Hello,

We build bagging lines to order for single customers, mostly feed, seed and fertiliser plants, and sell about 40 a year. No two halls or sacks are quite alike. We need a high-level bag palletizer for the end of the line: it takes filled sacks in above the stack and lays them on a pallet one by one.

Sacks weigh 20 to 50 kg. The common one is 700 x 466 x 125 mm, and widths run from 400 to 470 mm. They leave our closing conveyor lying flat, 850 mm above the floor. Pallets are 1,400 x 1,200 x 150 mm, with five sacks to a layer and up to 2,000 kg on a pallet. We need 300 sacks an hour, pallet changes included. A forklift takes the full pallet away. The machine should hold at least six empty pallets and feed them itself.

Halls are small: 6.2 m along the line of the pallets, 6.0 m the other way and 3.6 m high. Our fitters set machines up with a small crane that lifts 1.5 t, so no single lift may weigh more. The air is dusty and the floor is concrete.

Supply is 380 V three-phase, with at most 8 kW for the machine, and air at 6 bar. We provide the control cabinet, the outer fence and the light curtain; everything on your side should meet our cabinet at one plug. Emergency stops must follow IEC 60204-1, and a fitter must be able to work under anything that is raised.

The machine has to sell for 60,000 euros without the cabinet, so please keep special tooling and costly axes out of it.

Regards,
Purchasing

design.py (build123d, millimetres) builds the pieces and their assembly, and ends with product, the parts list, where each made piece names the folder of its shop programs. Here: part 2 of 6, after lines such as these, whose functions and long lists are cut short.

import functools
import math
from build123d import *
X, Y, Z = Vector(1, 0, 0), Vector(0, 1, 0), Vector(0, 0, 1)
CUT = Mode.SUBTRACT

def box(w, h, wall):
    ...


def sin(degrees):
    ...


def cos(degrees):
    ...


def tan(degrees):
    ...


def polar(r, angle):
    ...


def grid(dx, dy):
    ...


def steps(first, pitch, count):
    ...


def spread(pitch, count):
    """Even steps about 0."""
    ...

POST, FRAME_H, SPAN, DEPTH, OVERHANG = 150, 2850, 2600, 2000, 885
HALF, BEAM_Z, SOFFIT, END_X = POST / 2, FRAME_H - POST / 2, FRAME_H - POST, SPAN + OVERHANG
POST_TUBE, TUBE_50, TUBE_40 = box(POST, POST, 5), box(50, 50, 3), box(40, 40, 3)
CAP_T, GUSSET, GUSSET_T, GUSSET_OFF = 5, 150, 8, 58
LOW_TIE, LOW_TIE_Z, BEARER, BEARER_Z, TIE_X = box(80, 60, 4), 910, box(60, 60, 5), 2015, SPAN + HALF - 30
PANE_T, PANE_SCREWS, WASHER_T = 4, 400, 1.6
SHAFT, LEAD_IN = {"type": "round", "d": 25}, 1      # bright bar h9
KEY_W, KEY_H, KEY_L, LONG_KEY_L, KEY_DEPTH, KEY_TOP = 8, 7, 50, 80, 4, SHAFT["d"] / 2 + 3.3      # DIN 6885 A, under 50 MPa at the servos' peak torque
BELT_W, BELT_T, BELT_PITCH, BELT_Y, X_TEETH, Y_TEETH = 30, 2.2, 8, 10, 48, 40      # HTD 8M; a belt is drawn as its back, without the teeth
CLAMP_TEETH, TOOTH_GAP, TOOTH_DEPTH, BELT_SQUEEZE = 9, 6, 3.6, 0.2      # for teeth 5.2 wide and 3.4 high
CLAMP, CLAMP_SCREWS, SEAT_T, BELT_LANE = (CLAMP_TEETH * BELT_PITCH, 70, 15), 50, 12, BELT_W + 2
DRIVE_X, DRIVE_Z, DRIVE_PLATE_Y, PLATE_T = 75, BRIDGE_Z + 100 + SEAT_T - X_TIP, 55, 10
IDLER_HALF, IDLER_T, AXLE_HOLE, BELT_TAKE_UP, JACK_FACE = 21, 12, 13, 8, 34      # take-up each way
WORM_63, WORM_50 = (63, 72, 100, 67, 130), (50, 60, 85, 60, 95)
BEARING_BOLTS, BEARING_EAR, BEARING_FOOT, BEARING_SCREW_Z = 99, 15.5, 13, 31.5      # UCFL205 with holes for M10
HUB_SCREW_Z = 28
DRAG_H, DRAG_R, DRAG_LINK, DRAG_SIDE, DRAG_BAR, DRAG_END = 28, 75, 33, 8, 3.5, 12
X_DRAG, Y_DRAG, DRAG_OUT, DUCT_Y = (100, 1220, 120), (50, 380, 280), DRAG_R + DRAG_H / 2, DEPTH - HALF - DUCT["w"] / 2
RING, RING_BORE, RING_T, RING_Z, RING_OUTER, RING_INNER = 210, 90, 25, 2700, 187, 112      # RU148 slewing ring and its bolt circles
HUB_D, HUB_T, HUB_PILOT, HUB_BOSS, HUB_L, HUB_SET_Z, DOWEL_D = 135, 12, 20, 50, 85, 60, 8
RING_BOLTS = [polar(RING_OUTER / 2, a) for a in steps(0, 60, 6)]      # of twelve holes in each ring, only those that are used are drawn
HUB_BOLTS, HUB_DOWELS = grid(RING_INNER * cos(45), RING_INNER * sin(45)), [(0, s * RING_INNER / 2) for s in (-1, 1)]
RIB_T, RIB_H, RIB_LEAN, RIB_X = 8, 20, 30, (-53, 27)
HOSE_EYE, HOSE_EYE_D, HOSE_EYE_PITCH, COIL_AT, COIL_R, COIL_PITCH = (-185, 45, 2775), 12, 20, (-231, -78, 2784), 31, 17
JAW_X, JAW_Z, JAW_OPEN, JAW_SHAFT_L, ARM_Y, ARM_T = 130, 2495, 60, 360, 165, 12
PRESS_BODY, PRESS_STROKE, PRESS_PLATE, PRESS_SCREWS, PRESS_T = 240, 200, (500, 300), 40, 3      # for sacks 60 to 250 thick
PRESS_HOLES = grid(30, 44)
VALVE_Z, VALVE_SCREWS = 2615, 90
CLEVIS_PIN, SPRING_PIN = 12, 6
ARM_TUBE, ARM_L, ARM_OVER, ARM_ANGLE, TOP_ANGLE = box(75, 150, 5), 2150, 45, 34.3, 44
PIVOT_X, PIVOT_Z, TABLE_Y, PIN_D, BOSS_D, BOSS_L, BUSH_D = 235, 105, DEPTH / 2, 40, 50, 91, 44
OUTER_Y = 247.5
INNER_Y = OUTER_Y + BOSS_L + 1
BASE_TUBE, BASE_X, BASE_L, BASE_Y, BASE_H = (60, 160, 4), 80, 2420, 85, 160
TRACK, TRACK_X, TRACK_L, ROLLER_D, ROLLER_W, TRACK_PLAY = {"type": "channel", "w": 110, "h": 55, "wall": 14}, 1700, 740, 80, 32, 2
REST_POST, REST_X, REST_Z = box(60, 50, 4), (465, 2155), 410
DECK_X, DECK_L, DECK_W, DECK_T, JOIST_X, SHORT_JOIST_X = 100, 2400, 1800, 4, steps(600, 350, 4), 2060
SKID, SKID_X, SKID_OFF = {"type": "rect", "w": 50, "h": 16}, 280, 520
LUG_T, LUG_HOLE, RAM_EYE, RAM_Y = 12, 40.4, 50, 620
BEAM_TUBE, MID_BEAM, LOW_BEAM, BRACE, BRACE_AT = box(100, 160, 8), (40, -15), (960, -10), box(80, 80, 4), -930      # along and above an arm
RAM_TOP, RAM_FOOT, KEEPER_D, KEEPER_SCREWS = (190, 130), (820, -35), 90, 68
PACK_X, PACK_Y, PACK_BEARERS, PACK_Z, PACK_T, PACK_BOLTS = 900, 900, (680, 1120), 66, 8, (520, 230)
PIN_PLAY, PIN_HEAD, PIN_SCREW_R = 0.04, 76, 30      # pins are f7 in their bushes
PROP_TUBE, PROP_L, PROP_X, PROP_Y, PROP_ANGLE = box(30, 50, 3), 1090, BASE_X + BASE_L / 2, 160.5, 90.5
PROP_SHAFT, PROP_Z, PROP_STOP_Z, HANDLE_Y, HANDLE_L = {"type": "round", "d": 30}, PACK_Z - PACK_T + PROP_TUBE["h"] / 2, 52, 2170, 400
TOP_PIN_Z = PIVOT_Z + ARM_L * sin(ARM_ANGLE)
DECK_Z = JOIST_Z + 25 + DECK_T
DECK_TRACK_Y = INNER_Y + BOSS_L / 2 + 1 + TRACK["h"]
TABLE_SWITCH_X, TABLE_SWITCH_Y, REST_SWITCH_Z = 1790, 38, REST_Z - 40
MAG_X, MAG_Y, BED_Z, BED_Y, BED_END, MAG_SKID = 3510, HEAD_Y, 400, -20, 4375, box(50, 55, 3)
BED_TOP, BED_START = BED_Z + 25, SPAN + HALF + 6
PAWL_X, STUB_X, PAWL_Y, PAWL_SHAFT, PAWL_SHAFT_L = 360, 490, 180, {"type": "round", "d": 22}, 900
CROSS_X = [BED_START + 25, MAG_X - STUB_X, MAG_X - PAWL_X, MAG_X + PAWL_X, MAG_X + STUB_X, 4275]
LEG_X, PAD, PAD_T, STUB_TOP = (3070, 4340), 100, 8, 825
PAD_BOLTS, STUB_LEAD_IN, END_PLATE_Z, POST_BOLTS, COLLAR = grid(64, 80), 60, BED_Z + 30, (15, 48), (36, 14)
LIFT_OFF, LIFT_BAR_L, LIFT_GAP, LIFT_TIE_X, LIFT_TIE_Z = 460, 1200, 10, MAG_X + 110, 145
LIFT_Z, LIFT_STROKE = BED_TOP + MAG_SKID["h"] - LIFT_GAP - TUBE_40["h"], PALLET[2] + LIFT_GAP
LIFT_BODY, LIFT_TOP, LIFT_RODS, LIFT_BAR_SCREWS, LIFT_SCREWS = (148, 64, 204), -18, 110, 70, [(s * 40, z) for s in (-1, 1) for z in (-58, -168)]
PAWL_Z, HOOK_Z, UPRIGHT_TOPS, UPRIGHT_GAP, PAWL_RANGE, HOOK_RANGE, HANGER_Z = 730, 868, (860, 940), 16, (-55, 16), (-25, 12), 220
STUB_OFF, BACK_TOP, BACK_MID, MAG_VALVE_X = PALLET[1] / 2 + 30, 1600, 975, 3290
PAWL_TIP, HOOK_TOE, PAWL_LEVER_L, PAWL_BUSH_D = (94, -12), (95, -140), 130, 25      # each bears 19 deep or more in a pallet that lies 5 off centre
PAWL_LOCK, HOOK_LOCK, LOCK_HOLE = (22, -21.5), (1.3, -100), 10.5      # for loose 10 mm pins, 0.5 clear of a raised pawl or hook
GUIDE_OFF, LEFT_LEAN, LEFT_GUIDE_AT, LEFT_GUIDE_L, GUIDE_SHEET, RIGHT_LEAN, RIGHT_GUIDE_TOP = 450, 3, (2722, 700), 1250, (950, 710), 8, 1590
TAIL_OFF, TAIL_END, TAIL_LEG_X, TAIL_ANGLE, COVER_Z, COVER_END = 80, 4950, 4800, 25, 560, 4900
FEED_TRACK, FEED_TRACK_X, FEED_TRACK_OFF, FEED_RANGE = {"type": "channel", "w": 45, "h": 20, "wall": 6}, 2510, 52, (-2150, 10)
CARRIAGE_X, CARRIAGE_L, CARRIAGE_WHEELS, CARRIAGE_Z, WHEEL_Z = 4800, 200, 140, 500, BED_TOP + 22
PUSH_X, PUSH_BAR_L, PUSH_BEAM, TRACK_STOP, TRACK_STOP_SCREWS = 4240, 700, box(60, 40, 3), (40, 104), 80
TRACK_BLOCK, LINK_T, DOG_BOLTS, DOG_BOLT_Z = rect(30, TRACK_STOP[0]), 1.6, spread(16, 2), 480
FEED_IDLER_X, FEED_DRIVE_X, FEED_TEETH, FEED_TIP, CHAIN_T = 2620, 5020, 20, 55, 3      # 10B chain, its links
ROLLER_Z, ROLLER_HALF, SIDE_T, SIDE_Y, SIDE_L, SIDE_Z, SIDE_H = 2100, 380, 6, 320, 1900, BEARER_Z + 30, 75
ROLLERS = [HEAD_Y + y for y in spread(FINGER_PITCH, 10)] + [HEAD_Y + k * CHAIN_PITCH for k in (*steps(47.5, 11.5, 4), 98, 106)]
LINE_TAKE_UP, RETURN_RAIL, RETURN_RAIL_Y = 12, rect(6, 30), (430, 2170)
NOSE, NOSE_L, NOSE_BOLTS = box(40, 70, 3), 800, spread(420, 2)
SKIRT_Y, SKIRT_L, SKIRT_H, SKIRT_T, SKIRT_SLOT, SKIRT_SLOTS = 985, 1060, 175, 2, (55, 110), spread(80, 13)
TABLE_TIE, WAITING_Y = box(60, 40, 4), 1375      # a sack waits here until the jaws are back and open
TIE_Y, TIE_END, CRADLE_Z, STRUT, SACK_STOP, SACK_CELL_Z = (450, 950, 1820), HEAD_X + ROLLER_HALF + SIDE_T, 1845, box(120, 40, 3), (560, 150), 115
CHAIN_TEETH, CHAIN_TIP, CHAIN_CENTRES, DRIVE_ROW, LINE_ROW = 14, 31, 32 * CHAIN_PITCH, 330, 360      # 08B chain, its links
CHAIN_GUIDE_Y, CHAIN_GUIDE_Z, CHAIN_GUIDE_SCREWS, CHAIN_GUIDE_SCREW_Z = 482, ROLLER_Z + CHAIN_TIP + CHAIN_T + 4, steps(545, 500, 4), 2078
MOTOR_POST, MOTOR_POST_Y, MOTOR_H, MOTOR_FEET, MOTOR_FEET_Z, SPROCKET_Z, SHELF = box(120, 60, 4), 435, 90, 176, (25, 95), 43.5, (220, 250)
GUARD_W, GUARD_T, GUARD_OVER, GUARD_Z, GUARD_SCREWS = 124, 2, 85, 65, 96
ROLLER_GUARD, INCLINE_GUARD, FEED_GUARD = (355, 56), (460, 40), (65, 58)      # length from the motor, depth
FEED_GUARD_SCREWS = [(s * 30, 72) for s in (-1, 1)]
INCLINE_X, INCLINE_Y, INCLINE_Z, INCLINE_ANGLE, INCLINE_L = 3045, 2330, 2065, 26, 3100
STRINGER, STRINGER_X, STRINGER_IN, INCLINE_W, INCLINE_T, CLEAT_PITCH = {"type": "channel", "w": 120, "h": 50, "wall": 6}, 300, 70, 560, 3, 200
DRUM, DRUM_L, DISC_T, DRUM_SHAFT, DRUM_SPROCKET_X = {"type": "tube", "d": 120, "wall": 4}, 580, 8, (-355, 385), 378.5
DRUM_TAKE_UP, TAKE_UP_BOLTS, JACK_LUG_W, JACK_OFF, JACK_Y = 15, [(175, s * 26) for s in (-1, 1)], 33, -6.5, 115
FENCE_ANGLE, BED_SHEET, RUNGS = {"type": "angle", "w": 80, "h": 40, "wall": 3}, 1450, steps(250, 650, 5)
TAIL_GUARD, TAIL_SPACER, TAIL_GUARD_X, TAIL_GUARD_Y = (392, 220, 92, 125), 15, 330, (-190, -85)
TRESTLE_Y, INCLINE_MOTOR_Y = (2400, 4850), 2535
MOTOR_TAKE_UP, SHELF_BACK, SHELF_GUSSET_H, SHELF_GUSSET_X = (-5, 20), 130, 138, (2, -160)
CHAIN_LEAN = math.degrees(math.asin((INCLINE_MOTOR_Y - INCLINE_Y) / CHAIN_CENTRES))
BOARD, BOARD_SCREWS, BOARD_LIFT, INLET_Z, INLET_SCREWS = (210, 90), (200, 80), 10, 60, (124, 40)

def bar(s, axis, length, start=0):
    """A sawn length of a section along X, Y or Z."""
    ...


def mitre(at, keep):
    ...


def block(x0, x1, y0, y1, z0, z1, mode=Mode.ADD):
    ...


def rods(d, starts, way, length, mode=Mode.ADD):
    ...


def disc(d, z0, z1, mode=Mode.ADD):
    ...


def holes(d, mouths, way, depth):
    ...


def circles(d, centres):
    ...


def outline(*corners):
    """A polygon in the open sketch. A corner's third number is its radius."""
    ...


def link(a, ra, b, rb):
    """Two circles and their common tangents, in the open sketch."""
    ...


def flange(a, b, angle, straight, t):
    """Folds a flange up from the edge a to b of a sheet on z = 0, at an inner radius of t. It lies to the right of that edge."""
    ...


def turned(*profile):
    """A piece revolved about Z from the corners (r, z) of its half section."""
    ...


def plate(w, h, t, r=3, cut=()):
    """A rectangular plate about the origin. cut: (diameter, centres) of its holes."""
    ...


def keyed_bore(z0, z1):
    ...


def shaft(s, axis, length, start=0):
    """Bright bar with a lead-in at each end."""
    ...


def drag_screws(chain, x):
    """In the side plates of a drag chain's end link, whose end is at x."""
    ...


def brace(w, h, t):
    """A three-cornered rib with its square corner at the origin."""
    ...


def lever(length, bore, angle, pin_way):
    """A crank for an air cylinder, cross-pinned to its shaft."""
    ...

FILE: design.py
def make_press_plate():
    return plate(*PRESS_PLATE, PRESS_T, 30, [(9, PRESS_HOLES)])


# ---------------------------------------------------------------- Scissor table
BASE_W = 2 * (TABLE_Y - BASE_Y)
PIVOT_GRIP, RAM_GRIP = BOSS_L + 2 * LUG_T + 2, RAM_EYE + 2 * LUG_T + 2
ROLLER_SEAT = BOSS_L + 2.5
KEEPER_HOLES = [polar(KEEPER_SCREWS / 2, a) for a in steps(90, 120, 3)]
CLIP_D, CLIP_T, CLIP_GROOVE, CLIP_PLAY = 37.5, 1.75, 1.85, 0.3      # DIN 471
ROLLER_GROOVES = (BOSS_L + CLIP_PLAY, ROLLER_SEAT + ROLLER_W + CLIP_PLAY)


def frame_side(s, length):
    """One side of a mitred frame, along X with its outside toward -Y."""
    with BuildPart() as p:
        add(bar(s, "X", length, -length / 2))
        for side in (-1, 1):
            mitre((side * (length - s["w"]) / 2, 0, 0), (-side, -1, 0))
    return p.part


def base_side(depth):
    """depth: how far the bore of the props' shaft goes in from the inside."""
    with BuildPart() as p:
        add(frame_side(box(*BASE_TUBE), BASE_L))
        holes(PROP_SHAFT["d"] + 0.5, [(0, BASE_TUBE[0] / 2, PROP_Z - BASE_H / 2)], -Y, depth)
    return p.part


def make_base_side():
    return base_side(BASE_TUBE[2])


def make_rear_base_side():
    return base_side(BASE_TUBE[0])


def make_base_end():
    return frame_side(box(*BASE_TUBE), BASE_W)


def make_base_track():
    return bar(TRACK, "X", TRACK_L, TRACK_X)


def make_rear_base_track():
    """The switch for the table's top looks through the upper flange. The lower one, which the roller runs on, stays whole."""
    with BuildPart() as p:
        add(make_base_track())
        holes(12, [(TABLE_SWITCH_X, TRACK["w"] / 2, TABLE_SWITCH_Y)], -Y, TRACK["wall"])      # M12 x 1
    return p.part


def make_rest_post():
    return bar(REST_POST, "Z", REST_Z - BASE_H - CAP_T)


def make_rest_cap():
    return plate(REST_POST["w"], REST_POST["h"], CAP_T, REST_POST["r"])


def make_anchor_lug():
    return plate(80, 70, 8, 1, [(14, [(0, 8)])])


def make_pack_bearer():
    return bar(TUBE_50, "Y", BASE_W - 2 * BASE_TUBE[0])


def make_pack_plate():
    return plate(PACK_BOLTS[0] + 60, PACK_BOLTS[1] + 50, PACK_T, 10, [(8, grid(*PACK_BOLTS))])      # M8


def make_service_prop():
    """Two lie in the base on one shaft. A handle outside the rear fence swings them up past centre, and the deck is let down into their forks."""
    with BuildPart() as p:
        add(bar(PROP_TUBE, "X", PROP_L + PROP_TUBE["h"] / 2, -PROP_L))
        holes(PROP_SHAFT["d"] + 0.25, [(0, -PROP_TUBE["w"] / 2, 0)], Y, PROP_TUBE["w"])
    return p.part


def make_prop_fork():
    """Takes a joist, so that the prop can't be knocked away."""
    side = [(0, PROP_TUBE["h"] / 2), (-12, 42, 6), (-40, 42, 3), (-40, 35), (-28, 27), (-15, 27, 3)]
    with BuildPart() as p:
        with BuildSketch():
            outline(*side, *[(c[0], -c[1], *c[2:]) for c in reversed(side)])
        extrude(amount=LUG_T)
    return p.part


def make_prop_shaft():
    start = BASE_Y + BASE_TUBE[0] / 2
    return bar(PROP_SHAFT, "Y", HANDLE_Y + PLATE_T - start, start)


def make_prop_handle():
    with BuildPart() as p:
        with BuildSketch():
            link((0, 0), 25, polar(HANDLE_L, 135), 12)
            circles(PROP_SHAFT["d"] + 0.4, [(0, 0)])
        extrude(amount=RIB_T)
    return p.part


def make_prop_stop():
    return plate(PROP_TUBE["w"], 30, LUG_T, 1)


def lug(*corners):
    with BuildPart() as p:
        with BuildSketch():
            outline(*corners)
            circles(LUG_HOLE, [(0, 0)])
            circles(6, [(PIN_SCREW_R, 0)])      # M6
        extrude(amount=LUG_T)
    return p.part


def make_base_lug():
    back = BASE_X + BASE_TUBE[0] - PIVOT_X
    return lug((back, -90), (50, -50, 30), (50, 45, 40), (back, 45))


def make_deck_lug():
    back, top = DECK_X + 50 - PIVOT_X, DECK_Z - DECK_T - TOP_PIN_Z
    return lug((back, top), (back, -48, 10), (50, -48, 40), (90, top))


def make_ram_top_lug():
    """Stands on the middle beam of the inner arms."""
    x0, x1, z = MID_BEAM[0] - 64 - RAM_TOP[0], MID_BEAM[0] + 64 - RAM_TOP[0], MID_BEAM[1] + 50 - RAM_TOP[1]
    return lug((x0, z), (x1, z), (48, -38, 40), (48, 45, 40), (-30, 45, 40))


def make_ram_foot_lug():
    """Stands on the side of the low beam of the outer arms."""
    x, z = LOW_BEAM[0] - 80 - RAM_FOOT[0], LOW_BEAM[1] - RAM_FOOT[1]
    return lug((x, z - 45), (x, z + 36), (-45, 45, 38), (-45, -45, 38), (20, -45, 20))


def make_scissor_arm():
    with BuildPart() as p:
        add(bar(ARM_TUBE, "X", ARM_L + 2 * ARM_OVER, -ARM_L / 2 - ARM_OVER))
        holes(BOSS_D, [(x, -40, 0) for x in steps(-ARM_L / 2, ARM_L / 2, 3)], Y, 80)
    return p.part


def boss_profile(collar):
    """The bore is finished in the welded arms with a portable line borer."""
    r, bore = BOSS_D / 2 - 0.1, BUSH_D / 2
    foot = [(KEEPER_D / 2 - 1, 0), (KEEPER_D / 2, 1), (KEEPER_D / 2, collar), (r, collar)] if collar else [(r - 0.5, 0), (r, 0.5)]
    return [(bore + 0.5, 0), *foot, (r, BOSS_L - 0.5), (r - 0.5, BOSS_L), (bore + 0.5, BOSS_L), (bore, BOSS_L - 0.5), (bore, 0.5)]


def make_arm_boss():
    return turned(*boss_profile(0))


def make_centre_boss():
    collar = (BOSS_L - ARM_TUBE["w"]) / 2
    with BuildPart() as p:
        add(turned(*boss_profile(collar)))
        holes(6, [(x, y, 0) for x, y in KEEPER_HOLES], Z, collar)      # M6
    return p.part


def pin(length, head=52, grooves=()):
    """A pin under a head 6 thick. grooves: the grips after which circlips sit."""
    r = (PIN_D - PIN_PLAY) / 2
    cut = [corner for z in grooves for corner in ((r, z), (CLIP_D / 2, z), (CLIP_D / 2, z + CLIP_GROOVE), (r, z + CLIP_GROOVE))]
    return turned((0, -6), (head / 2 - 1, -6), (head / 2, -5), (head / 2, 0), (r, 0), *cut, (r, length - 1), (r - 1, length), (0, length))


def fixed_pin(grip):
    """A screw through its head keeps it still in the lugs, so that only the bush turns on it."""
    with BuildPart() as p:
        add(pin(grip + 8, PIN_HEAD, [grip + CLIP_PLAY]))
        holes(6.6, [(PIN_SCREW_R, 0, -6)], Z, 6)
    return p.part


def make_pivot_pin():
    return fixed_pin(PIVOT_GRIP)


def make_ram_pin():
    return fixed_pin(RAM_GRIP)


def make_roller_pin():
    return pin(ROLLER_SEAT + ROLLER_W + 6, grooves=ROLLER_GROOVES)


def make_table_roller():
    """Runs on a bush of its own, between two rings."""
    r, bore = ROLLER_D / 2, BUSH_D / 2
    return turned((bore + 0.5, 0), (r - 1, 0), (r, 1), (r, ROLLER_W - 1), (r - 1, ROLLER_W), (bore + 0.5, ROLLER_W), (bore, ROLLER_W - 0.5), (bore, 0.5))


def make_centre_pin():
    with BuildPart() as p:
        add(pin(2 * BOSS_L + 2, KEEPER_D))
        holes(6.6, [(x, y, -6) for x, y in KEEPER_HOLES], Z, 6)
    return p.part


def make_middle_beam():
    return bar(BEAM_TUBE, "Y", 2 * (TABLE_Y - INNER_Y) - ARM_TUBE["w"])


def make_low_beam():
    return bar(BEAM_TUBE, "Y", 2 * (TABLE_Y - OUTER_Y) - ARM_TUBE["w"])


def make_arm_brace():
    return bar(BRACE, "Y", 2 * (TABLE_Y - INNER_Y) - ARM_TUBE["w"])


def make_deck_side():
    return frame_side(TUBE_50, DECK_L)


def make_deck_end():
    return frame_side(TUBE_50, DECK_W)


def make_joist():
    return bar(TUBE_50, "Y", DECK_W - 100)


def make_short_joist():
    return bar(TUBE_50, "Y", 2 * (TABLE_Y - DECK_TRACK_Y + TRACK["h"]))


def make_deck_track():
    return bar(TRACK, "X", DECK_L)


def make_deck_plate():
    return plate(DECK_L, DECK_W / 2, DECK_T, 2)      # in two halves for the laser's table


def make_deck_skid():
    """Its right end is a ramp for the pallet that comes from the magazine."""
    length = DECK_X + DECK_L - 10 - SKID_X
    with BuildPart() as p:
        add(bar(SKID, "X", length))
        mitre((length, 0, -SKID["h"] / 2), (-sin(30), 0, -cos(30)))
    return p.part


# ---------------------------------------------------------------- Magazine
FEED_TRACK_L, FEED_MID = TAIL_END - FEED_TRACK_X, (TAIL_END + FEED_TRACK_X) / 2
FEED_SWITCH_X = CARRIAGE_X + CARRIAGE_WHEELS / 2 - FEED_MID      # a switch sees the outer wheel at each end of the travel
TAIL_RUN = MAG_Y - TAIL_OFF - 25 - BED_Y - 25
COVER_X = CROSS_X[-1] - 10 + (COVER_Z + 3 - BED_TOP) * tan(RIGHT_LEAN) + 25 / cos(RIGHT_LEAN)


def make_bed_rail():
    return bar(TUBE_50, "X", BED_END - BED_START)


def make_rail_end_plate():
    """The front one is bolted to the post, and so sets the magazine's place."""
    return plate(60, 130, 6, 3, [(9, [(0, z) for z in POST_BOLTS])])


def make_bed_cross():
    return bar(TUBE_50, "Y", 2 * (MAG_Y - BED_Y) - 50)


def make_bed_leg():
    return bar(TUBE_50, "Z", BED_Z - 25 - PAD_T)


def make_leg_foot():
    return plate(PAD + 20, PAD - 20, PAD_T, 6, [(12, [(s * 44, 0) for s in (-1, 1)])])      # M10 anchors


def make_tail_rail():
    return bar(TUBE_50, "X", TAIL_END - CROSS_X[-1] - 25)


def make_tail_cross():
    return bar(TUBE_50, "Y", 2 * TAIL_OFF - 50)


def make_tail_brace():
    length = TAIL_RUN / cos(TAIL_ANGLE)
    with BuildPart() as p:
        add(bar(TUBE_50, "Y", length + 40, -20))
        mitre((0, 0, 0), (-sin(TAIL_ANGLE), cos(TAIL_ANGLE), 0))
        mitre((0, length, 0), (sin(TAIL_ANGLE), -cos(TAIL_ANGLE), 0))
    return p.part


def make_bed_skid():
    return bar(MAG_SKID, "X", CROSS_X[-1] - 45 - FEED_TRACK_X - 40)


def make_upright_pad():
    """Clamped on a cross tube, where the pawl shaft lines it up."""
    return plate(PAD - 10, PAD, PAD_T, 5, [(9, PAD_BOLTS)])


def make_pad_clamp():
    return plate(PAD - 10, PAD, PAD_T, 5, [(8, PAD_BOLTS)])      # M8


def make_guide_stub():
    """Its top slopes down toward the pallets, and leads them in."""
    top = STUB_TOP - BED_TOP - PAD_T
    with BuildPart() as p:
        add(bar(TUBE_50, "Z", top + 1))
        mitre((0, -TUBE_50["h"] / 2, top), (0, -sin(STUB_LEAD_IN), -cos(STUB_LEAD_IN)))
    return p.part


def make_back_post():
    return bar(TUBE_50, "Z", BACK_TOP - 50 - BED_TOP)


def make_back_top():
    return bar(TUBE_50, "X", 2 * STUB_X + 50)


def make_back_rail():
    return bar(TUBE_50, "X", 2 * STUB_X - 50)


def make_left_guide():
    return bar(TUBE_50, "Z", LEFT_GUIDE_L)


def make_guide_lug():
    return plate(90, 80, 6, 1)


def make_guide_sheet():
    return plate(*GUIDE_SHEET, 2, 5)


def make_right_guide():
    with BuildPart() as p:
        add(bar(TUBE_50, "Z", (RIGHT_GUIDE_TOP - BED_TOP) / cos(RIGHT_LEAN) + 10, -10))
        mitre((0, 0, 0), (-sin(RIGHT_LEAN), 0, cos(RIGHT_LEAN)))
    return p.part


def make_tail_cover():
    wide, narrow, length = GUIDE_OFF + 25, TAIL_OFF + 40, COVER_END - COVER_X
    with BuildPart() as p:
        with BuildSketch():
            outline((0, -wide), (40, -wide, 10), (length, -narrow, 10), (length, narrow, 10), (40, wide, 10), (0, wide))
        extrude(amount=3)
    return p.part


def make_cover_post():
    return bar(TUBE_40, "Z", COVER_Z - BED_TOP)


def upright(shaft_z, top, lock):
    """lock: where a pin goes through, and holds the raised pawl or hook without air."""
    with BuildPart() as p:
        with BuildSketch():
            outline((-35, BED_TOP + PAD_T - shaft_z), (35, BED_TOP + PAD_T - shaft_z), (30, top - shaft_z, 10), (-10, top - shaft_z, 10), (-35, 20, 30))
            circles(PAWL_BUSH_D, [(0, 0)])
            circles(LOCK_HOLE, [lock])
        extrude(amount=PLATE_T)
    return p.part


def make_front_upright():
    return upright(PAWL_Z, UPRIGHT_TOPS[0], PAWL_LOCK)


def make_rear_upright():
    return upright(HOOK_Z, UPRIGHT_TOPS[1], HOOK_LOCK)


def pawl_shaft(pawl_pins):
    with BuildPart() as p:
        add(shaft(PAWL_SHAFT, "X", PAWL_SHAFT_L, -PAWL_SHAFT_L / 2))
        holes(SPRING_PIN, [X * s * PAWL_X - pawl_pins * 15 for s in (-1, 1)], pawl_pins, 30)
        holes(SPRING_PIN, [(0, 0, -15)], Z, 30)
    return p.part


def make_pawl_shaft():
    return pawl_shaft(Z)


def make_hook_shaft():
    return pawl_shaft(Y)


def make_pawl():
    """Reaches into the second pallet, and lifts the stack off the lowest one."""
    with BuildPart() as p:
        with BuildSketch():
            link((0, 0), 22, PAWL_TIP, 5)
            circles(PAWL_SHAFT["d"], [(0, 0)])
        extrude(amount=ARM_T)
        holes(SPRING_PIN, [(0, -30, ARM_T / 2)], Y, 60)
    return p.part


def make_hook():
    reach, toe = HOOK_TOE
    with BuildPart() as p:
        with BuildSketch():
            Circle(22)
            outline((-14, -5), (-14, toe - 32, 25), (reach, toe - 14, 6), (reach, toe, 6), (14, toe, 10), (14, -5))
            circles(PAWL_SHAFT["d"], [(0, 0)])
        extrude(amount=ARM_T)
        holes(SPRING_PIN, [(-30, 0, ARM_T / 2)], X, 60)
    return p.part


PAWL_LEVER = 180 - sum(PAWL_RANGE) / 2      # level in the middle of the pawl's swing


def make_pawl_lever():
    return lever(PAWL_LEVER_L, PAWL_SHAFT["d"], PAWL_LEVER, Y)


def make_cylinder_hanger():
    """Hangs from a skid, and reaches under the pawl cylinder."""
    reach, top = MAG_Y - SKID_OFF - PAWL_Y + PAWL_LEVER_L, BED_TOP - HANGER_Z
    with BuildPart() as p:
        with BuildSketch():
            outline((-15, -15, 14), (reach + 19, -55, 40), (reach + 19, top), (reach - 19, top), (reach - 70, 15, 40), (-15, 15, 14))
            circles(CLEVIS_PIN, [(0, 0)])
        extrude(amount=ARM_T)
    return p.part


def make_lift_hanger():
    """Spans two cross tubes, and carries a lift cylinder. Drawn from the underside of the lift bar."""
    top = BED_TOP - LIFT_Z
    side = [(PAWL_X - 25, top), (PAWL_X - 25, top - 50), (65, top - 50, 20), (65, -190, 10)]
    with BuildPart() as p:
        with BuildSketch():
            outline(*side, *[(-c[0], *c[1:]) for c in reversed(side)])
            circles(9, LIFT_SCREWS)
        extrude(amount=PAD_T)
    return p.part


def make_lift_bar():
    """Takes the stack off the pawls and hooks under the pallet's outer runner, and sets it down on the skids."""
    half, wall = TUBE_40["h"] / 2, TUBE_40["wall"]
    with BuildPart() as p:
        add(bar(TUBE_40, "X", LIFT_BAR_L, -LIFT_BAR_L / 2))
        holes(9, [(x, 0, -half) for x in spread(LIFT_BAR_SCREWS, 2)], Z, wall)
        holes(15, [(x, 0, half) for x in spread(LIFT_BAR_SCREWS, 2)], -Z, wall)      # for the screws
    return p.part


def make_lift_leg():
    return bar(TUBE_40, "Z", LIFT_Z - LIFT_TIE_Z - TUBE_40["h"] / 2)


def make_lift_tie():
    """Passes under the feed chain, and keeps the two bars level."""
    return bar(TUBE_40, "Y", 2 * LIFT_OFF + TUBE_40["w"], -LIFT_OFF - TUBE_40["w"] / 2)


def make_valve_plate():
    return plate(VALVE_SCREWS + 30, 100, PLATE_T, 5, [(5, [(s * VALVE_SCREWS / 2, -15) for s in (-1, 1)])])      # M5


def make_feed_track():
    with BuildPart() as p:
        add(bar(FEED_TRACK, "X", FEED_TRACK_L, -FEED_TRACK_L / 2))
        holes(6, [((FEED_TRACK_L - TRACK_STOP[0]) / 2, -25, FEED_TRACK_OFF - TRACK_STOP_SCREWS / 2)], Y, 50)      # M6
        holes(6.6, [((TRACK_STOP[0] - FEED_TRACK_L) / 2, 0, 0)], Z, FEED_TRACK["wall"])
        holes(12, [(s * FEED_SWITCH_X, 0, 0) for s in (-1, 1)], Z, 10)      # M12 x 1
    return p.part


def make_track_stop():
    return plate(*TRACK_STOP, 6, 3, [(6.6, [(0, s * TRACK_STOP_SCREWS / 2) for s in (-1, 1)])])


def make_track_block():
    """The inner stop lies between the tracks' webs, so that the pallet passes over nothing higher than the tracks."""
    length = 2 * (FEED_TRACK_OFF - FEED_TRACK["wall"])
    with BuildPart() as p:
        add(bar(TRACK_BLOCK, "Y", length, -length / 2))
        for s in (-1, 1):
            for d, depth in ((6, 14), (5, 19)):      # M6 and its tap drill
                holes(d, [(0, s * length / 2, 0)], Y * -s, depth)
    return p.part


def make_idler_hanger():
    """The slot takes up the chain's slack."""
    with BuildPart() as p:
        with BuildSketch():
            outline((-30, -19, 15), (BED_START - FEED_IDLER_X, -19), (BED_START - FEED_IDLER_X, 19), (-30, 19, 15))
            SlotCenterToCenter(2 * BELT_TAKE_UP, AXLE_HOLE, mode=CUT)
        extrude(amount=IDLER_T)
    return p.part


def make_feed_motor_plate():
    with BuildPart() as p:
        with BuildSketch():
            outline((-170, -22), (-60, -55, 10), (GUARD_OVER, -55, 12), (GUARD_OVER, 55, 12), (-55, 55, 12), (-62, 22, 8), (-170, 22))
            circles(6, [(x, z) for z, x in FEED_GUARD_SCREWS])      # M6
            circles(46, [(0, 0)])
            circles(9, grid(WORM_50[3], WORM_50[3]))
        extrude(amount=PLATE_T)
    return p.part


def make_carriage_side():
    """Drawn about the height of its wheels."""
    with BuildPart() as p:
        with BuildSketch():
            outline((-CARRIAGE_L / 2, -16, 5), (CARRIAGE_L / 2, -16, 5), (CARRIAGE_L / 2, CARRIAGE_Z - WHEEL_Z), (-CARRIAGE_L / 2, CARRIAGE_Z - WHEEL_Z))
            circles(12, [(s * CARRIAGE_WHEELS / 2, 0) for s in (-1, 1)])      # M12 x 1
            with Locations((CARRIAGE_WHEELS / 2, DOG_BOLT_Z - WHEEL_Z)):
                SlotCenterToCenter(2 * DOG_BOLTS[1], 16, mode=CUT)      # for the chain dog's bolts
        extrude(amount=LUG_T)
    return p.part


def make_push_beam():
    return bar(PUSH_BEAM, "X", CARRIAGE_X + CARRIAGE_L / 2 - PUSH_X - 50)


def make_push_bar():
    return bar(TUBE_50, "Y", PUSH_BAR_L, -PUSH_BAR_L / 2)


CHAIN_TOP = BED_Z + FEED_TIP + CHAIN_T


def make_chain_dog():
    """Bolted between the ears of the chain's attachment link. Drawn about the bolts."""
    with BuildPart() as p:
        with BuildSketch():
            with Locations((0, CARRIAGE_Z - DOG_BOLT_Z)):
                Rectangle(50, CARRIAGE_Z - CHAIN_TOP - 2, align=(Align.CENTER, Align.MAX))
            circles(5.3, [(x, 0) for x in DOG_BOLTS])
        extrude(amount=LUG_T)
    return p.part


# ---------------------------------------------------------------- Roller table and incline
def make_table_side():
    """Its edge lies 10 under the rollers' tops. The last roller stands in a slot, and takes up the line chain."""
    with BuildPart() as p:
        with BuildSketch():
            with Locations((SIDE_Y, 0)):
                Rectangle(SIDE_L, SIDE_H, align=Align.MIN)
            circles(9, [(y, ROLLER_Z - SIDE_Z) for y in ROLLERS[:-1]])
            with Locations((ROLLERS[-1] + LINE_TAKE_UP / 2, ROLLER_Z - SIDE_Z)):
                SlotCenterToCenter(LINE_TAKE_UP, 9, mode=CUT)
            circles(6, [(y, CHAIN_GUIDE_SCREW_Z - SIDE_Z) for y in CHAIN_GUIDE_SCREWS])      # M6
        extrude(amount=SIDE_T)
    return p.part


def make_return_rail():
    """Holds the line chain's lower run up in the sprockets, and off the ties."""
    return bar(RETURN_RAIL, "Y", RETURN_RAIL_Y[1] - RETURN_RAIL_Y[0], RETURN_RAIL_Y[0])


def make_table_skirt():
    """A slotted sheet under each side. Drawn from the middle of its upper edge."""
    with BuildPart() as p:
        with BuildSketch():
            Rectangle(SKIRT_L, SKIRT_H, align=(Align.CENTER, Align.MAX))
            with Locations((TIE_Y[2] - SKIRT_Y - SKIRT_L / 2, 0)):
                Rectangle(TABLE_TIE["w"] + 2, 2 * TABLE_TIE["h"] + 2, mode=CUT)
            with Locations(*[(y, 15 - SKIRT_H) for y in SKIRT_SLOTS]):
                RectangleRounded(*SKIRT_SLOT, 6, align=(Align.CENTER, Align.MIN), mode=CUT)
        extrude(amount=SKIRT_T)
    return p.part


def make_chain_guide():
    """Covers the line chain, and keeps it down in the rollers' sprockets. Drawn upside down."""
    with BuildPart() as p:
        add(bar(FENCE_ANGLE, "Y", SIDE_Y + SIDE_L - CHAIN_GUIDE_Y, CHAIN_GUIDE_Y))
        holes(15, [(0, y, CHAIN_GUIDE_Z - ROLLER_Z) for y in ROLLERS[1:-1]], X, FENCE_ANGLE["wall"])      # for the rollers' screws
        holes(13 + LINE_TAKE_UP, [(0, ROLLERS[-1] + LINE_TAKE_UP / 2, CHAIN_GUIDE_Z - ROLLER_Z)], X, FENCE_ANGLE["wall"])
        holes(6.6, [(0, y, CHAIN_GUIDE_Z - CHAIN_GUIDE_SCREW_Z) for y in CHAIN_GUIDE_SCREWS], X, FENCE_ANGLE["wall"])
    return p.part


def make_table_nose():
    with BuildPart() as p:
        add(bar(NOSE, "X", NOSE_L, -NOSE_L / 2))
        holes(9, [(x, 0, NOSE["h"] / 2) for x in NOSE_BOLTS], -Z, NOSE["h"])
    return p.part


NOSE_REACH = TIE_Y[0] - TABLE_TIE["w"] / 2 - SIDE_Y + NOSE["w"]


def make_nose_bracket():
    return plate(30, NOSE_REACH, PLATE_T, 2, [(9, [(0, (NOSE["w"] - NOSE_REACH) / 2)])])


def make_nose_cap():
    return plate(NOSE["w"], NOSE["h"], 3, NOSE["r"])


def make_table_tie():
    return bar(TABLE_TIE, "X", TIE_END - SPAN - HALF)


def make_cradle_bar():
    return bar(TUBE_50, "X", TIE_END + 50 - TIE_X + 25)


def make_cradle_hanger():
    return bar(TUBE_50, "Z", BEARER_Z - 30 - CRADLE_Z - 25)


def make_cradle_riser():
    return bar(TUBE_50, "Z", SIDE_Z + 10 - CRADLE_Z - 25)


def make_cradle_strut():
    return bar(STRUT, "Z", SIDE_Z - 40 - CRADLE_Z - 25)


def make_sack_stop():
    return plate(*SACK_STOP, SIDE_T, 2, [(12, [(0, SACK_CELL_Z - SACK_STOP[1] / 2)])])      # M12 x 1


def make_motor_post():
    with BuildPart() as p:
        add(bar(MOTOR_POST, "Z", ROLLER_Z + CHAIN_CENTRES - MOTOR_H - PLATE_T - SIDE_Z + 50))
        holes(4, [(60, s * 20, 35) for s in (-1, 1)], -X, 5)      # M4
    return p.part


def make_motor_shelf():
    """The roller motor stands above its roller, so shims under its feet take up its chain."""
    return plate(*SHELF, PLATE_T, 2, [(10, [(s * MOTOR_FEET / 2, SHELF[1] / 2 + 3 - z) for s in (-1, 1) for z in MOTOR_FEET_Z])])      # M10


def make_incline_shelf():
    """The incline motor slides back in its slots to take up its chain. Drawn about the motor's output face."""
    with BuildPart() as p:
        with BuildSketch():
            outline((-SHELF[1], -SHELF[0] / 2), (8, -SHELF[0] / 2), (8, SHELF_BACK, 5), (-SHELF[1], SHELF_BACK, 5))
            with Locations(*[(-x, y + sum(MOTOR_TAKE_UP) / 2) for x in MOTOR_FEET_Z for y in spread(MOTOR_FEET, 2)]):
                SlotCenterToCenter(MOTOR_TAKE_UP[1] - MOTOR_TAKE_UP[0], 11, rotation=90, mode=CUT)
        extrude(amount=PLATE_T)
    return p.part


def make_shelf_gusset():
    """One stands on the leg, in line with its side wall and near the chain; the other bridges two crossbars."""
    return brace(SHELF_GUSSET_H, SHELF[0] / 2 + SHELF_BACK - 10, GUSSET_T)


def hood_folds(w, length, over, depth):
    """Two sides and one end."""
    return [((w, -length), (w, over - 3), 90, depth), ((-w, over - 3), (-w, -length), 90, depth), ((w - 3, over), (3 - w, over), 90, depth)]


def guard_folds(length, depth):
    return hood_folds(GUARD_W / 2 - 2 * GUARD_T, length, GUARD_OVER, depth)


def guard(w, length, over, depth, screws):
    """Drawn about the shaft that it covers."""
    with BuildPart() as p:
        with BuildSketch():
            outline((-w, -length), (w, -length), (w, over - 3), (w - 3, over), (3 - w, over), (-w, over - 3))
            circles(6.6, screws)
        extrude(amount=GUARD_T)
        for fold in hood_folds(w, length, over, depth):
            flange(*fold, GUARD_T)
    return p.part


def chain_guard(length, depth, screws):
    return guard(GUARD_W / 2 - 2 * GUARD_T, length, GUARD_OVER, depth, screws)


def make_roller_guard():
    return chain_guard(*ROLLER_GUARD, [(s * GUARD_SCREWS / 2, 0) for s in (-1, 1)])


def make_incline_guard():
    return chain_guard(*INCLINE_GUARD, [polar(s * GUARD_SCREWS / 2, CHAIN_LEAN) for s in (-1, 1)])


def make_feed_guard():
    return chain_guard(*FEED_GUARD, FEED_GUARD_SCREWS)


TAIL_GUARD_SCREWS = [(s * TAIL_GUARD_X, y) for s in (-1, 1) for y in TAIL_GUARD_Y]


def make_tail_guard():
    """Closes the nip where the belt's lower run meets the tail drum, from below, behind and both sides."""
    return guard(*TAIL_GUARD, TAIL_GUARD_SCREWS)


def make_stringer():
    with BuildPart() as p:
        add(bar(STRINGER, "Y", INCLINE_L - 2 * STRINGER_IN, STRINGER_IN))
        holes(11, [(0, INCLINE_L - y, z) for y, z in TAKE_UP_BOLTS], X, STRINGER["wall"])
        holes(6, [(TAIL_GUARD_X - STRINGER_X, INCLINE_L + y, -STRINGER["w"] / 2) for y in TAIL_GUARD_Y], Z, STRINGER["w"])      # M6
    return p.part


def make_rung():
    return bar(TUBE_40, "X", 2 * STRINGER_X, -STRINGER_X)


def make_slider_bed():
    return plate(2 * STRINGER_X, BED_SHEET, 2, 2)


def make_sack_fence():
    return bar(FENCE_ANGLE, "Y", INCLINE_L - 400, -INCLINE_L / 2 + 200)


def make_drum_cheek():
    """The drum's shaft drops into the slot."""
    with BuildPart() as p:
        with BuildSketch():
            outline((-72, -48, 20), (215, -48, 5), (215, 48, 5), (16, 48, 4), (16, -16, 15), (-16, -16, 15), (-16, 48, 4), (-72, 48, 20))
            circles(10, [(s * BEARING_BOLTS / 2, 0) for s in (-1, 1)])      # M10
        extrude(amount=PLATE_T)
    return p.part


def make_take_up_cheek():
    """Slides in the stringer with the tail drum, to tension and track the belt."""
    with BuildPart() as p:
        add(make_drum_cheek())
        with BuildSketch():
            with Locations(*TAKE_UP_BOLTS):
                SlotCenterToCenter(2 * DRUM_TAKE_UP, 11)
        extrude(amount=PLATE_T, mode=CUT)
    return p.part


def make_jack_lug():
    """Spans the stringer's flanges. Its screw pushes on the tail drum's bearing."""
    return plate(STRINGER["w"] - 2 * STRINGER["wall"], JACK_LUG_W, PLATE_T, 1, [(10, [(0, JACK_OFF)])])      # M10


def make_drum_shell():
    return bar(DRUM, "X", DRUM_L, -DRUM_L / 2)


def make_drum_disc():
    with BuildPart() as p:
        with BuildSketch():
            Circle(DRUM["d"] / 2 - DRUM["wall"] - 0.2)
            circles(SHAFT["d"] + 0.4, [(0, 0)])
        extrude(amount=DISC_T)
    return p.part


def make_drum_shaft():
    with BuildPart() as p:
        add(shaft(SHAFT, "X", DRUM_SHAFT[1] - DRUM_SHAFT[0], DRUM_SHAFT[0]))
        holes(SPRING_PIN, [(DRUM_SPROCKET_X - 14, 0, -15)], Z, 30)
    return p.part


def trestle_leg(y):
    top = INCLINE_Z - (y - INCLINE_Y) * tan(INCLINE_ANGLE) - STRINGER["w"] / 2 / cos(INCLINE_ANGLE) - PAD_T
    with BuildPart() as p:
        add(bar(TUBE_50, "Z", top + 20))
        mitre((0, 0, top), (0, -sin(INCLINE_ANGLE), -cos(INCLINE_ANGLE)))
    return p.part


def make_head_leg():
    return trestle_leg(TRESTLE_Y[0])


def make_tail_leg():
    return trestle_leg(TRESTLE_Y[1])


def make_crossbar():
    return bar(TUBE_50, "X", 2 * STRINGER_X, -STRINGER_X)


def make_sensor_board():
    return plate(*BOARD, 1.6, 2, [(3.2, grid(*BOARD_SCREWS))])


# ---------------------------------------------------------------- Bought: fasteners
HEADS = {3: 5.5, 4: 7, 5: 8.5, 6: 10, 8: 13, 10: 16, 12: 18}
HEXAGONS = {5: (8, 3.5, 4.7), 6: (10, 4, 5.2), 8: (13, 5.3, 6.8), 10: (16, 6.4, 8.4), 12: (18, 7.5, 10.8)}      # across flats, head, nut
WASHERS = {8: (8.4, 16, 1.6), 10: (10.5, 20, 2), 12: (13, 24, 2.5)}      # bore, outside, thickness
PITCHES = {3: 0.5, 4: 0.7, 5: 0.8, 6: 1, 8: 1.25, 10: 1.5, 12: 1.75}
G14 = (13.157, 1.337)


def hexagon(flats, z0, z1, mode=Mode.ADD):
    with BuildSketch(Plane.XY.offset(z0), mode=Mode.PRIVATE) as sketch:
        RegularPolygon(flats / 2, 6, major_radius=False)
    extrude(sketch.sketch, z1 - z0, mode=mode)


@functools.cache
def make_fastener(name):
    standard, size = name.split()
    d, *length = map(int, size[1:].split("x"))
    with BuildPart() as p:
        if length:
            disc(d, -length[0], 0)
            chamfer(p.edges().sort_by(Axis.Z)[0], min(0.6, 0.12 * d))
        if standard == "ISO4762":
            disc(HEADS[d], 0, d)
            hexagon(round(0.8 * d), 0.45 * d, d, CUT)
        elif standard == "ISO7380":
            add(turned((0, 0), (0.875 * d, 0), (0.875 * d, 0.08 * d), (0.79 * d, 0.22 * d), (0.38 * d, 0.55 * d), (0, 0.55 * d)))
            hexagon(0.6 * d, 0.2 * d, d, CUT)
        elif standard == "ISO4026":
            hexagon(d / 2, -d / 2, 0, CUT)
        elif standard == "ISO7089":
            disc(WASHERS[d][1], 0, WASHERS[d][2])
            disc(WASHERS[d][0], 0, WASHERS[d][2], CUT)
        elif standard == "ISO4017":
            hexagon(HEXAGONS[d][0], 0, HEXAGONS[d][1])
        else:
            hexagon(HEXAGONS[d][0], 0, HEXAGONS[d][2])
            if standard == "ISO7040":
                disc(1.3 * d, HEXAGONS[d][2], HEXAGONS[d][2] + 0.3 * d)
            disc(d, 0, 2 * d, CUT)
    return p.part


def make_washer():
    return turned((3.2, 0), (9, 0), (9, WASHER_T), (3.2, WASHER_T))


def make_switch_nut():
    with BuildPart() as p:
        hexagon(HEXAGONS[12][0], 0, 6)
        disc(12, 0, 6, CUT)
    return p.part


def make_key(length):
    with BuildPart() as p:
        with BuildSketch(Plane.YZ.offset(SHAFT["d"] / 2 - KEY_DEPTH)):
            SlotOverall(length, KEY_W, rotation=90)
        extrude(amount=KEY_H)
    return p.part

def make_spring_pin(d=SPRING_PIN, length=44):
    return turned((0.3 * d, -length / 2), (d / 2 - 0.4, -length / 2), (d / 2, 1 - length / 2), (d / 2, length / 2), (0.3 * d, length / 2))


def make_dowel():
    r = DOWEL_D / 2
    return turned((0, 0), (r - 0.8, 0), (r, 0.8), (r, 19.2), (r - 0.8, 20), (0, 20))


def make_collar():
    with BuildPart() as p:
        disc(COLLAR[0], 0, COLLAR[1])
        disc(PAWL_SHAFT["d"] + 0.03, 0, COLLAR[1], CUT)
        holes(6, [(0, 0, COLLAR[1] / 2)], Y, COLLAR[0])
    return p.part


def make_spacer():
    return turned((3.2, 0), (7, 0), (7, TAIL_SPACER), (3.2, TAIL_SPACER))


def make_grommet():
    """Pushed in up to its flange, where its barb springs out behind the wall."""
    r, half = HOSE_EYE_D / 2, RIB_T / 2
    return turned((4, half + 2), (r + 2, half + 2), (r + 2, half), (r, half), (r, -half), (r + 0.6, -half), (r - 0.5, -half - 3), (4, -half - 3))


def make_clevis_pin():
    r = CLEVIS_PIN / 2 - 0.03
    return turned((0, 3), (8, 3), (8, 0), (r, 0), (r, -26.2), (4.5, -26.2), (4.5, -27.4), (r, -27.4), (r, -30), (r - 0.6, -30.6), (0, -30.6))


def clip(bore, outside, t, mouth):
    with BuildPart() as p:
        disc(outside, 0, t)
        disc(bore, 0, t, CUT)
        block(0, outside, -mouth / 2, mouth / 2, 0, t, CUT)
    return p.part


def make_e_clip():
    return clip(9, 18.5, 1.1, 7.6)


def make_circlip():
    return clip(CLIP_D, 48, CLIP_T, 5)


def make_crescent_ring():
    return clip(CLIP_D, 47, CLIP_T, 34)


def make_pivot_bush(length):
    """Wrapped bushes are sold oversize, and close in their H7 seats to 40 H9. Drawn as fitted, about their middle."""
    bore, r, end = PIN_D / 2 + 0.015, BUSH_D / 2, length / 2
    return turned((bore, -end), (r - 0.5, -end), (r, 1 - end), (r, end), (bore, end))


def make_pawl_bush():
    bore, r = PAWL_SHAFT["d"] / 2 + 0.04, PAWL_BUSH_D / 2
    return turned((bore, -1.5), (r + 3.5, -1.5), (r + 3.5, 0), (r, 0), (r, 9), (r - 0.5, 10), (bore, 10))


def make_standoff():
    with BuildPart() as p:
        hexagon(10, 0, GUARD_Z)
        disc(6, -8, 0)
        disc(6, GUARD_Z - 14, GUARD_Z, CUT)
    return p.part


def make_board_spacer():
    with BuildPart() as p:
        hexagon(5.5, 0, BOARD_LIFT)
        disc(3, -4, 0)
        disc(3, BOARD_LIFT - 7, BOARD_LIFT, CUT)
    return p.part


# ---------------------------------------------------------------- Bought: guides, bearings, belts and chains
def make_rail(guide, length, screws):
    w, h, screw, head, sunk = guide[:5]
    with BuildPart() as p:
        with BuildSketch(Plane.YZ):
            Rectangle(w, h, align=(Align.CENTER, Align.MIN))
            with Locations(*[(s * w / 2, h / 2) for s in (-1, 1)]):
                Rectangle(5, 6, mode=CUT)
        extrude(amount=length / 2, both=True)
        holes(screw + 1, [(x, 0, 0) for x in screws], Z, h)
        holes(head, [(x, 0, h) for x in screws], -Z, sunk)
    return p.part


def make_guide_block(guide):
    w, h, screw, _, _, wide, long, high, *screws = guide
    with BuildPart() as p:
        block(-long / 2, long / 2, -wide / 2, wide / 2, 5, high)
        block(-long / 2, long / 2, -w / 2 - 0.05, w / 2 + 0.05, 0, h + 0.05, CUT)
        for y in (-w / 2 - 1, w / 2 - 2.45):
            block(-long / 2, long / 2, y, y + 3.45, h / 2 - 2.95, h / 2 + 2.95)
        holes(screw, [(x, y, high) for x, y in grid(*screws)], -Z, 9)
    return p.part


def make_bearing_housing():
    with BuildPart() as p:
        with BuildSketch():
            for s in (-1, 1):
                link((0, 0), 34, (s * BEARING_BOLTS / 2, 0), BEARING_EAR)
                circles(12, [(s * BEARING_BOLTS / 2, 0)])
        extrude(amount=BEARING_FOOT)
        disc(66, 0, 27)
        disc(44, 0, 27, CUT)
        disc(52.1, 7.95, 23.05, CUT)
    return p.part


def make_bearing_insert():
    with BuildPart() as p:
        disc(36, 1, 36)
        disc(52, 8, 23)
        disc(SHAFT["d"] + 0.02, 0, 36, CUT)
        holes(6, [(0, 0, BEARING_SCREW_Z)], Y, 20)
    return p.part


def make_slewing_outer():
    with BuildPart() as p:
        add(turned((74, 0), (RING / 2 - 1, 0), (RING / 2, 1), (RING / 2, RING_T), (74, RING_T), (74, 18.55), (80.05, 12.5), (74, 6.45)))
        holes(9, [(x, y, 0) for x, y in RING_BOLTS], Z, RING_T)
        holes(14, [(x, y, 0) for x, y in RING_BOLTS], Z, 9)
    return p.part


def make_slewing_inner():
    with BuildPart() as p:
        add(turned((RING_BORE / 2, 0), (73.5, 0), (73.5, 6), (80, 12.5), (73.5, 19), (73.5, RING_T), (RING_BORE / 2, RING_T)))
        holes(8, [(x, y, 0) for x, y in HUB_BOLTS], Z, RING_T)
    return p.part


def make_cam_follower():
    with BuildPart() as p:
        add(turned((0, -LUG_T), (6, -LUG_T), (6, 0), (10, 0), (10, 1), (15.5, 1), (16, 1.5), (16, 15), (15.5, 15.5), (0, 15.5)))
        hexagon(6, 10, 16, CUT)
    return p.part


def toothed(teeth, tip, groove, z0, z1):
    """A wheel with round tooth gaps. A tooth stands on X."""
    with BuildSketch(Plane.XY.offset(z0), mode=Mode.PRIVATE) as sketch:
        Circle(tip)
        with PolarLocations(tip - 0.3 * groove, teeth, 180 / teeth):
            Circle(groove, mode=CUT)
    extrude(sketch.sketch, z1 - z0)


def make_pulley(teeth, tip, idler=False):
    with BuildPart() as p:
        toothed(teeth, tip, 2.7, -17, 17)
        for z in (-19, 17):
            disc(2 * tip + 10, z, z + 2)
        if idler:
            disc(30.1, -19, 19, CUT)
            disc(42.1, -15.05, 15.05, CUT)
        else:
            disc(45, 19, 36)
            keyed_bore(-19, 36)
            holes(6, [(0, 0, HUB_SCREW_Z)], Y, 25)
    return p.part


def make_idler_sleeve(reach=IDLER_HALF, race=15):
    bore = AXLE_HOLE / 2 - 0.4
    return turned((bore, -IDLER_HALF), (15, -IDLER_HALF), (15, -race), (21, -race), (21, race), (15, race), (15, reach), (bore, reach))


def make_sprocket(teeth, tip, fixing):
    with BuildPart() as p:
        toothed(teeth, tip, 2.2 * tip / teeth, -3.5, 3.5)
        if fixing == "bearing":
            disc(56, -9, 9)
            disc(30.1, -9, 9, CUT)
            disc(42.1, -6.05, 6.05, CUT)
        else:
            disc(42, -23.5, 0)
        if fixing == "key":
            keyed_bore(-24, 4)
            holes(6, [(0, 0, -14)], Y, 25)
        if fixing == "pin":
            disc(SHAFT["d"] + 0.04, -24, 4, CUT)
            holes(SPRING_PIN, [(-25, 0, -14)], X, 50)
    return p.part


def band(centres, inside, outside, z0, z1, mode=Mode.ADD):
    """A closed band round two wheels, one at the origin and one on X."""
    with BuildSketch(Plane.XY.offset(z0), mode=Mode.PRIVATE) as sketch:
        with Locations((centres / 2, 0)):
            SlotCenterToCenter(centres, 2 * outside)
            SlotCenterToCenter(centres, 2 * inside, mode=CUT)
    extrude(sketch.sketch, z1 - z0, mode=mode)


def make_belt(centres, tip):
    with BuildPart() as p:
        band(centres, tip, tip + BELT_T, -BELT_W / 2, BELT_W / 2)
    return p.part


def make_chain(centres, tip):
    with BuildPart() as p:
        band(centres, tip - 8, tip + CHAIN_T, -7, 7)
        band(centres, tip - 10, tip, -4, 4, CUT)
    return p.part


def make_incline_belt():
    r = DRUM["d"] / 2
    with BuildPart() as p:
        band(INCLINE_L, r, r + INCLINE_T, -INCLINE_W / 2, INCLINE_W / 2)
        with Locations(*[(x, s * (r + INCLINE_T + 3), 0) for x in steps(CLEAT_PITCH * 0.75, CLEAT_PITCH, 15) for s in (-1, 1)]):
            Box(12, 8, INCLINE_W - 60)
    return p.part


def make_belt_clamp():
    """The teeth of the Y belt's lower run point up, into this plate."""
    roof = BELT_T - BELT_SQUEEZE
    with BuildPart() as p:
        add(plate(*CLAMP, 2, [(9, [(0, s * CLAMP_SCREWS / 2) for s in (-1, 1)])]))
        block(-CLAMP[0], CLAMP[0], -BELT_LANE / 2, BELT_LANE / 2, 0, roof, CUT)
        holes(TOOTH_GAP, [(x, -BELT_LANE / 2, roof + TOOTH_DEPTH - TOOTH_GAP / 2) for x in spread(BELT_PITCH, CLAMP_TEETH)], Y, BELT_LANE)
    return p.part


def make_chain_link():
    """The feed chain's attachment link, drawn from the chain's back. Its pins are."""
    ear, cheek, bolt = LUG_T / 2, 7.05, DOG_BOLT_Z - CHAIN_TOP
    side = [(ear, LINK_T), (ear, bolt + 7), (ear + LINK_T, bolt + 7), (ear + LINK_T, LINK_T), (cheek + LINK_T, 0), (cheek + LINK_T, -11), (cheek, -11), (cheek, 0)]
    with BuildPart() as p:
        with BuildSketch(Plane.YZ):
            outline(*side, *[(-y, z) for y, z in reversed(side)])
        extrude(amount=15, both=True)
        holes(5.3, [(x, -10, bolt) for x in DOG_BOLTS], Y, 20)
    return p.part


def make_drag_chain(chain, keep):
    """Drawn about the middle of its bend. keep: the lower run, which lies still, or the bend and the upper run, which go with the moving end. Its joints are."""
    inside, *runs = chain
    with BuildPart() as p:
        for half, wall, mode in ((inside / 2 + DRAG_SIDE, 0, Mode.ADD), (inside / 2, DRAG_BAR, CUT)):
            with BuildSketch(Plane.XZ):
                Circle(DRAG_OUT - wall)
                Circle(DRAG_OUT - DRAG_H + wall, mode=CUT)
                Rectangle(2 * DRAG_OUT, 3 * DRAG_OUT, align=(Align.MAX, Align.CENTER), mode=CUT)
                for run, s in zip(runs, (-1, 1)):
                    with Locations((-run / 2, s * DRAG_R)):
                        Rectangle(run, DRAG_H - 2 * wall)
            extrude(amount=half, both=True, mode=mode)
        with BuildSketch(Plane.XZ):
            with Locations(*[(-x, s * DRAG_R) for run, s in zip(runs, (-1, 1)) for x in range(DRAG_LINK // 2, run - DRAG_END, DRAG_LINK)]):
                Rectangle(DRAG_LINK / 2, DRAG_H + 2)
            with PolarLocations(DRAG_R, 5, -40, 150):
                Rectangle(DRAG_H + 2, DRAG_LINK / 2)
        extrude(amount=inside / 2, both=True, mode=CUT)
        for run, s in zip(runs, (-1, 1)):
            holes(4, [(x, y, s * DRAG_R - DRAG_H / 2) for x, y in drag_screws(chain, -run)], Z, 12)
        split(bisect_by=Plane.XY.offset(DRAG_H - DRAG_OUT + 1), keep=keep)
    return p.part


def make_roller_spindle():
    with BuildPart() as p:
        disc(15, -ROLLER_HALF, ROLLER_HALF)
        for s in (-1, 1):
            rods(30, [(0, 0, s * 290)], Z * s, 12)
            holes(8, [(0, 0, s * ROLLER_HALF)], Z * -s, 16)
    return p.part


def make_roller_shell():
    with BuildPart() as p:
        disc(60, 5 - ROLLER_HALF, DRIVE_ROW - 15)
        disc(40, 0, ROLLER_HALF - 5)
        for z in (DRIVE_ROW, LINE_ROW):
            toothed(CHAIN_TEETH, CHAIN_TIP, 4.9, z - 3.5, z + 3.5)
        disc(16, -ROLLER_HALF, ROLLER_HALF, CUT)
        disc(30.1, -302.05, 302.05, CUT)
        disc(56, -280, 280, CUT)
    return p.part


# ---------------------------------------------------------------- Bought: motors, reducers and cylinders
def servo_screws(servo):
    return grid(servo[3] * cos(45), servo[3] * sin(45))


def make_servo(servo):
    """The flange is on z = 0. Power and encoder plugs stand toward -X."""
    frame, length, spigot, circle, screw, spindle, _ = servo
    with BuildPart() as p:
        with BuildSketch(Plane.XY.offset(12)):
            Rectangle(frame, frame)
            Rectangle(circle - 2 * screw - 2, circle - 2 * screw - 2, rotation=45, mode=Mode.INTERSECT)
        extrude(amount=0.78 * length - 12)
        add(plate(frame, frame, 12, 6, [(screw + 1, servo_screws(servo))]))
        disc(spigot, -3, 0)
        disc(0.72 * frame, 0.78 * length, length)
        chamfer(p.edges().sort_by(Axis.Z)[-1], 5)
        rods(0.22 * frame, [(0, 0, 0.58 * length)], -X, frame / 2 + 35)
        rods(0.16 * frame, [(0, 0, 0.88 * length)], -X, frame / 2 + 15)
        disc(spindle + 0.1, -3, 0.9 * length, CUT)
        disc(0.45 * frame + 1, 24.95, 0.7 * length + 0.05, CUT)
    return p.part
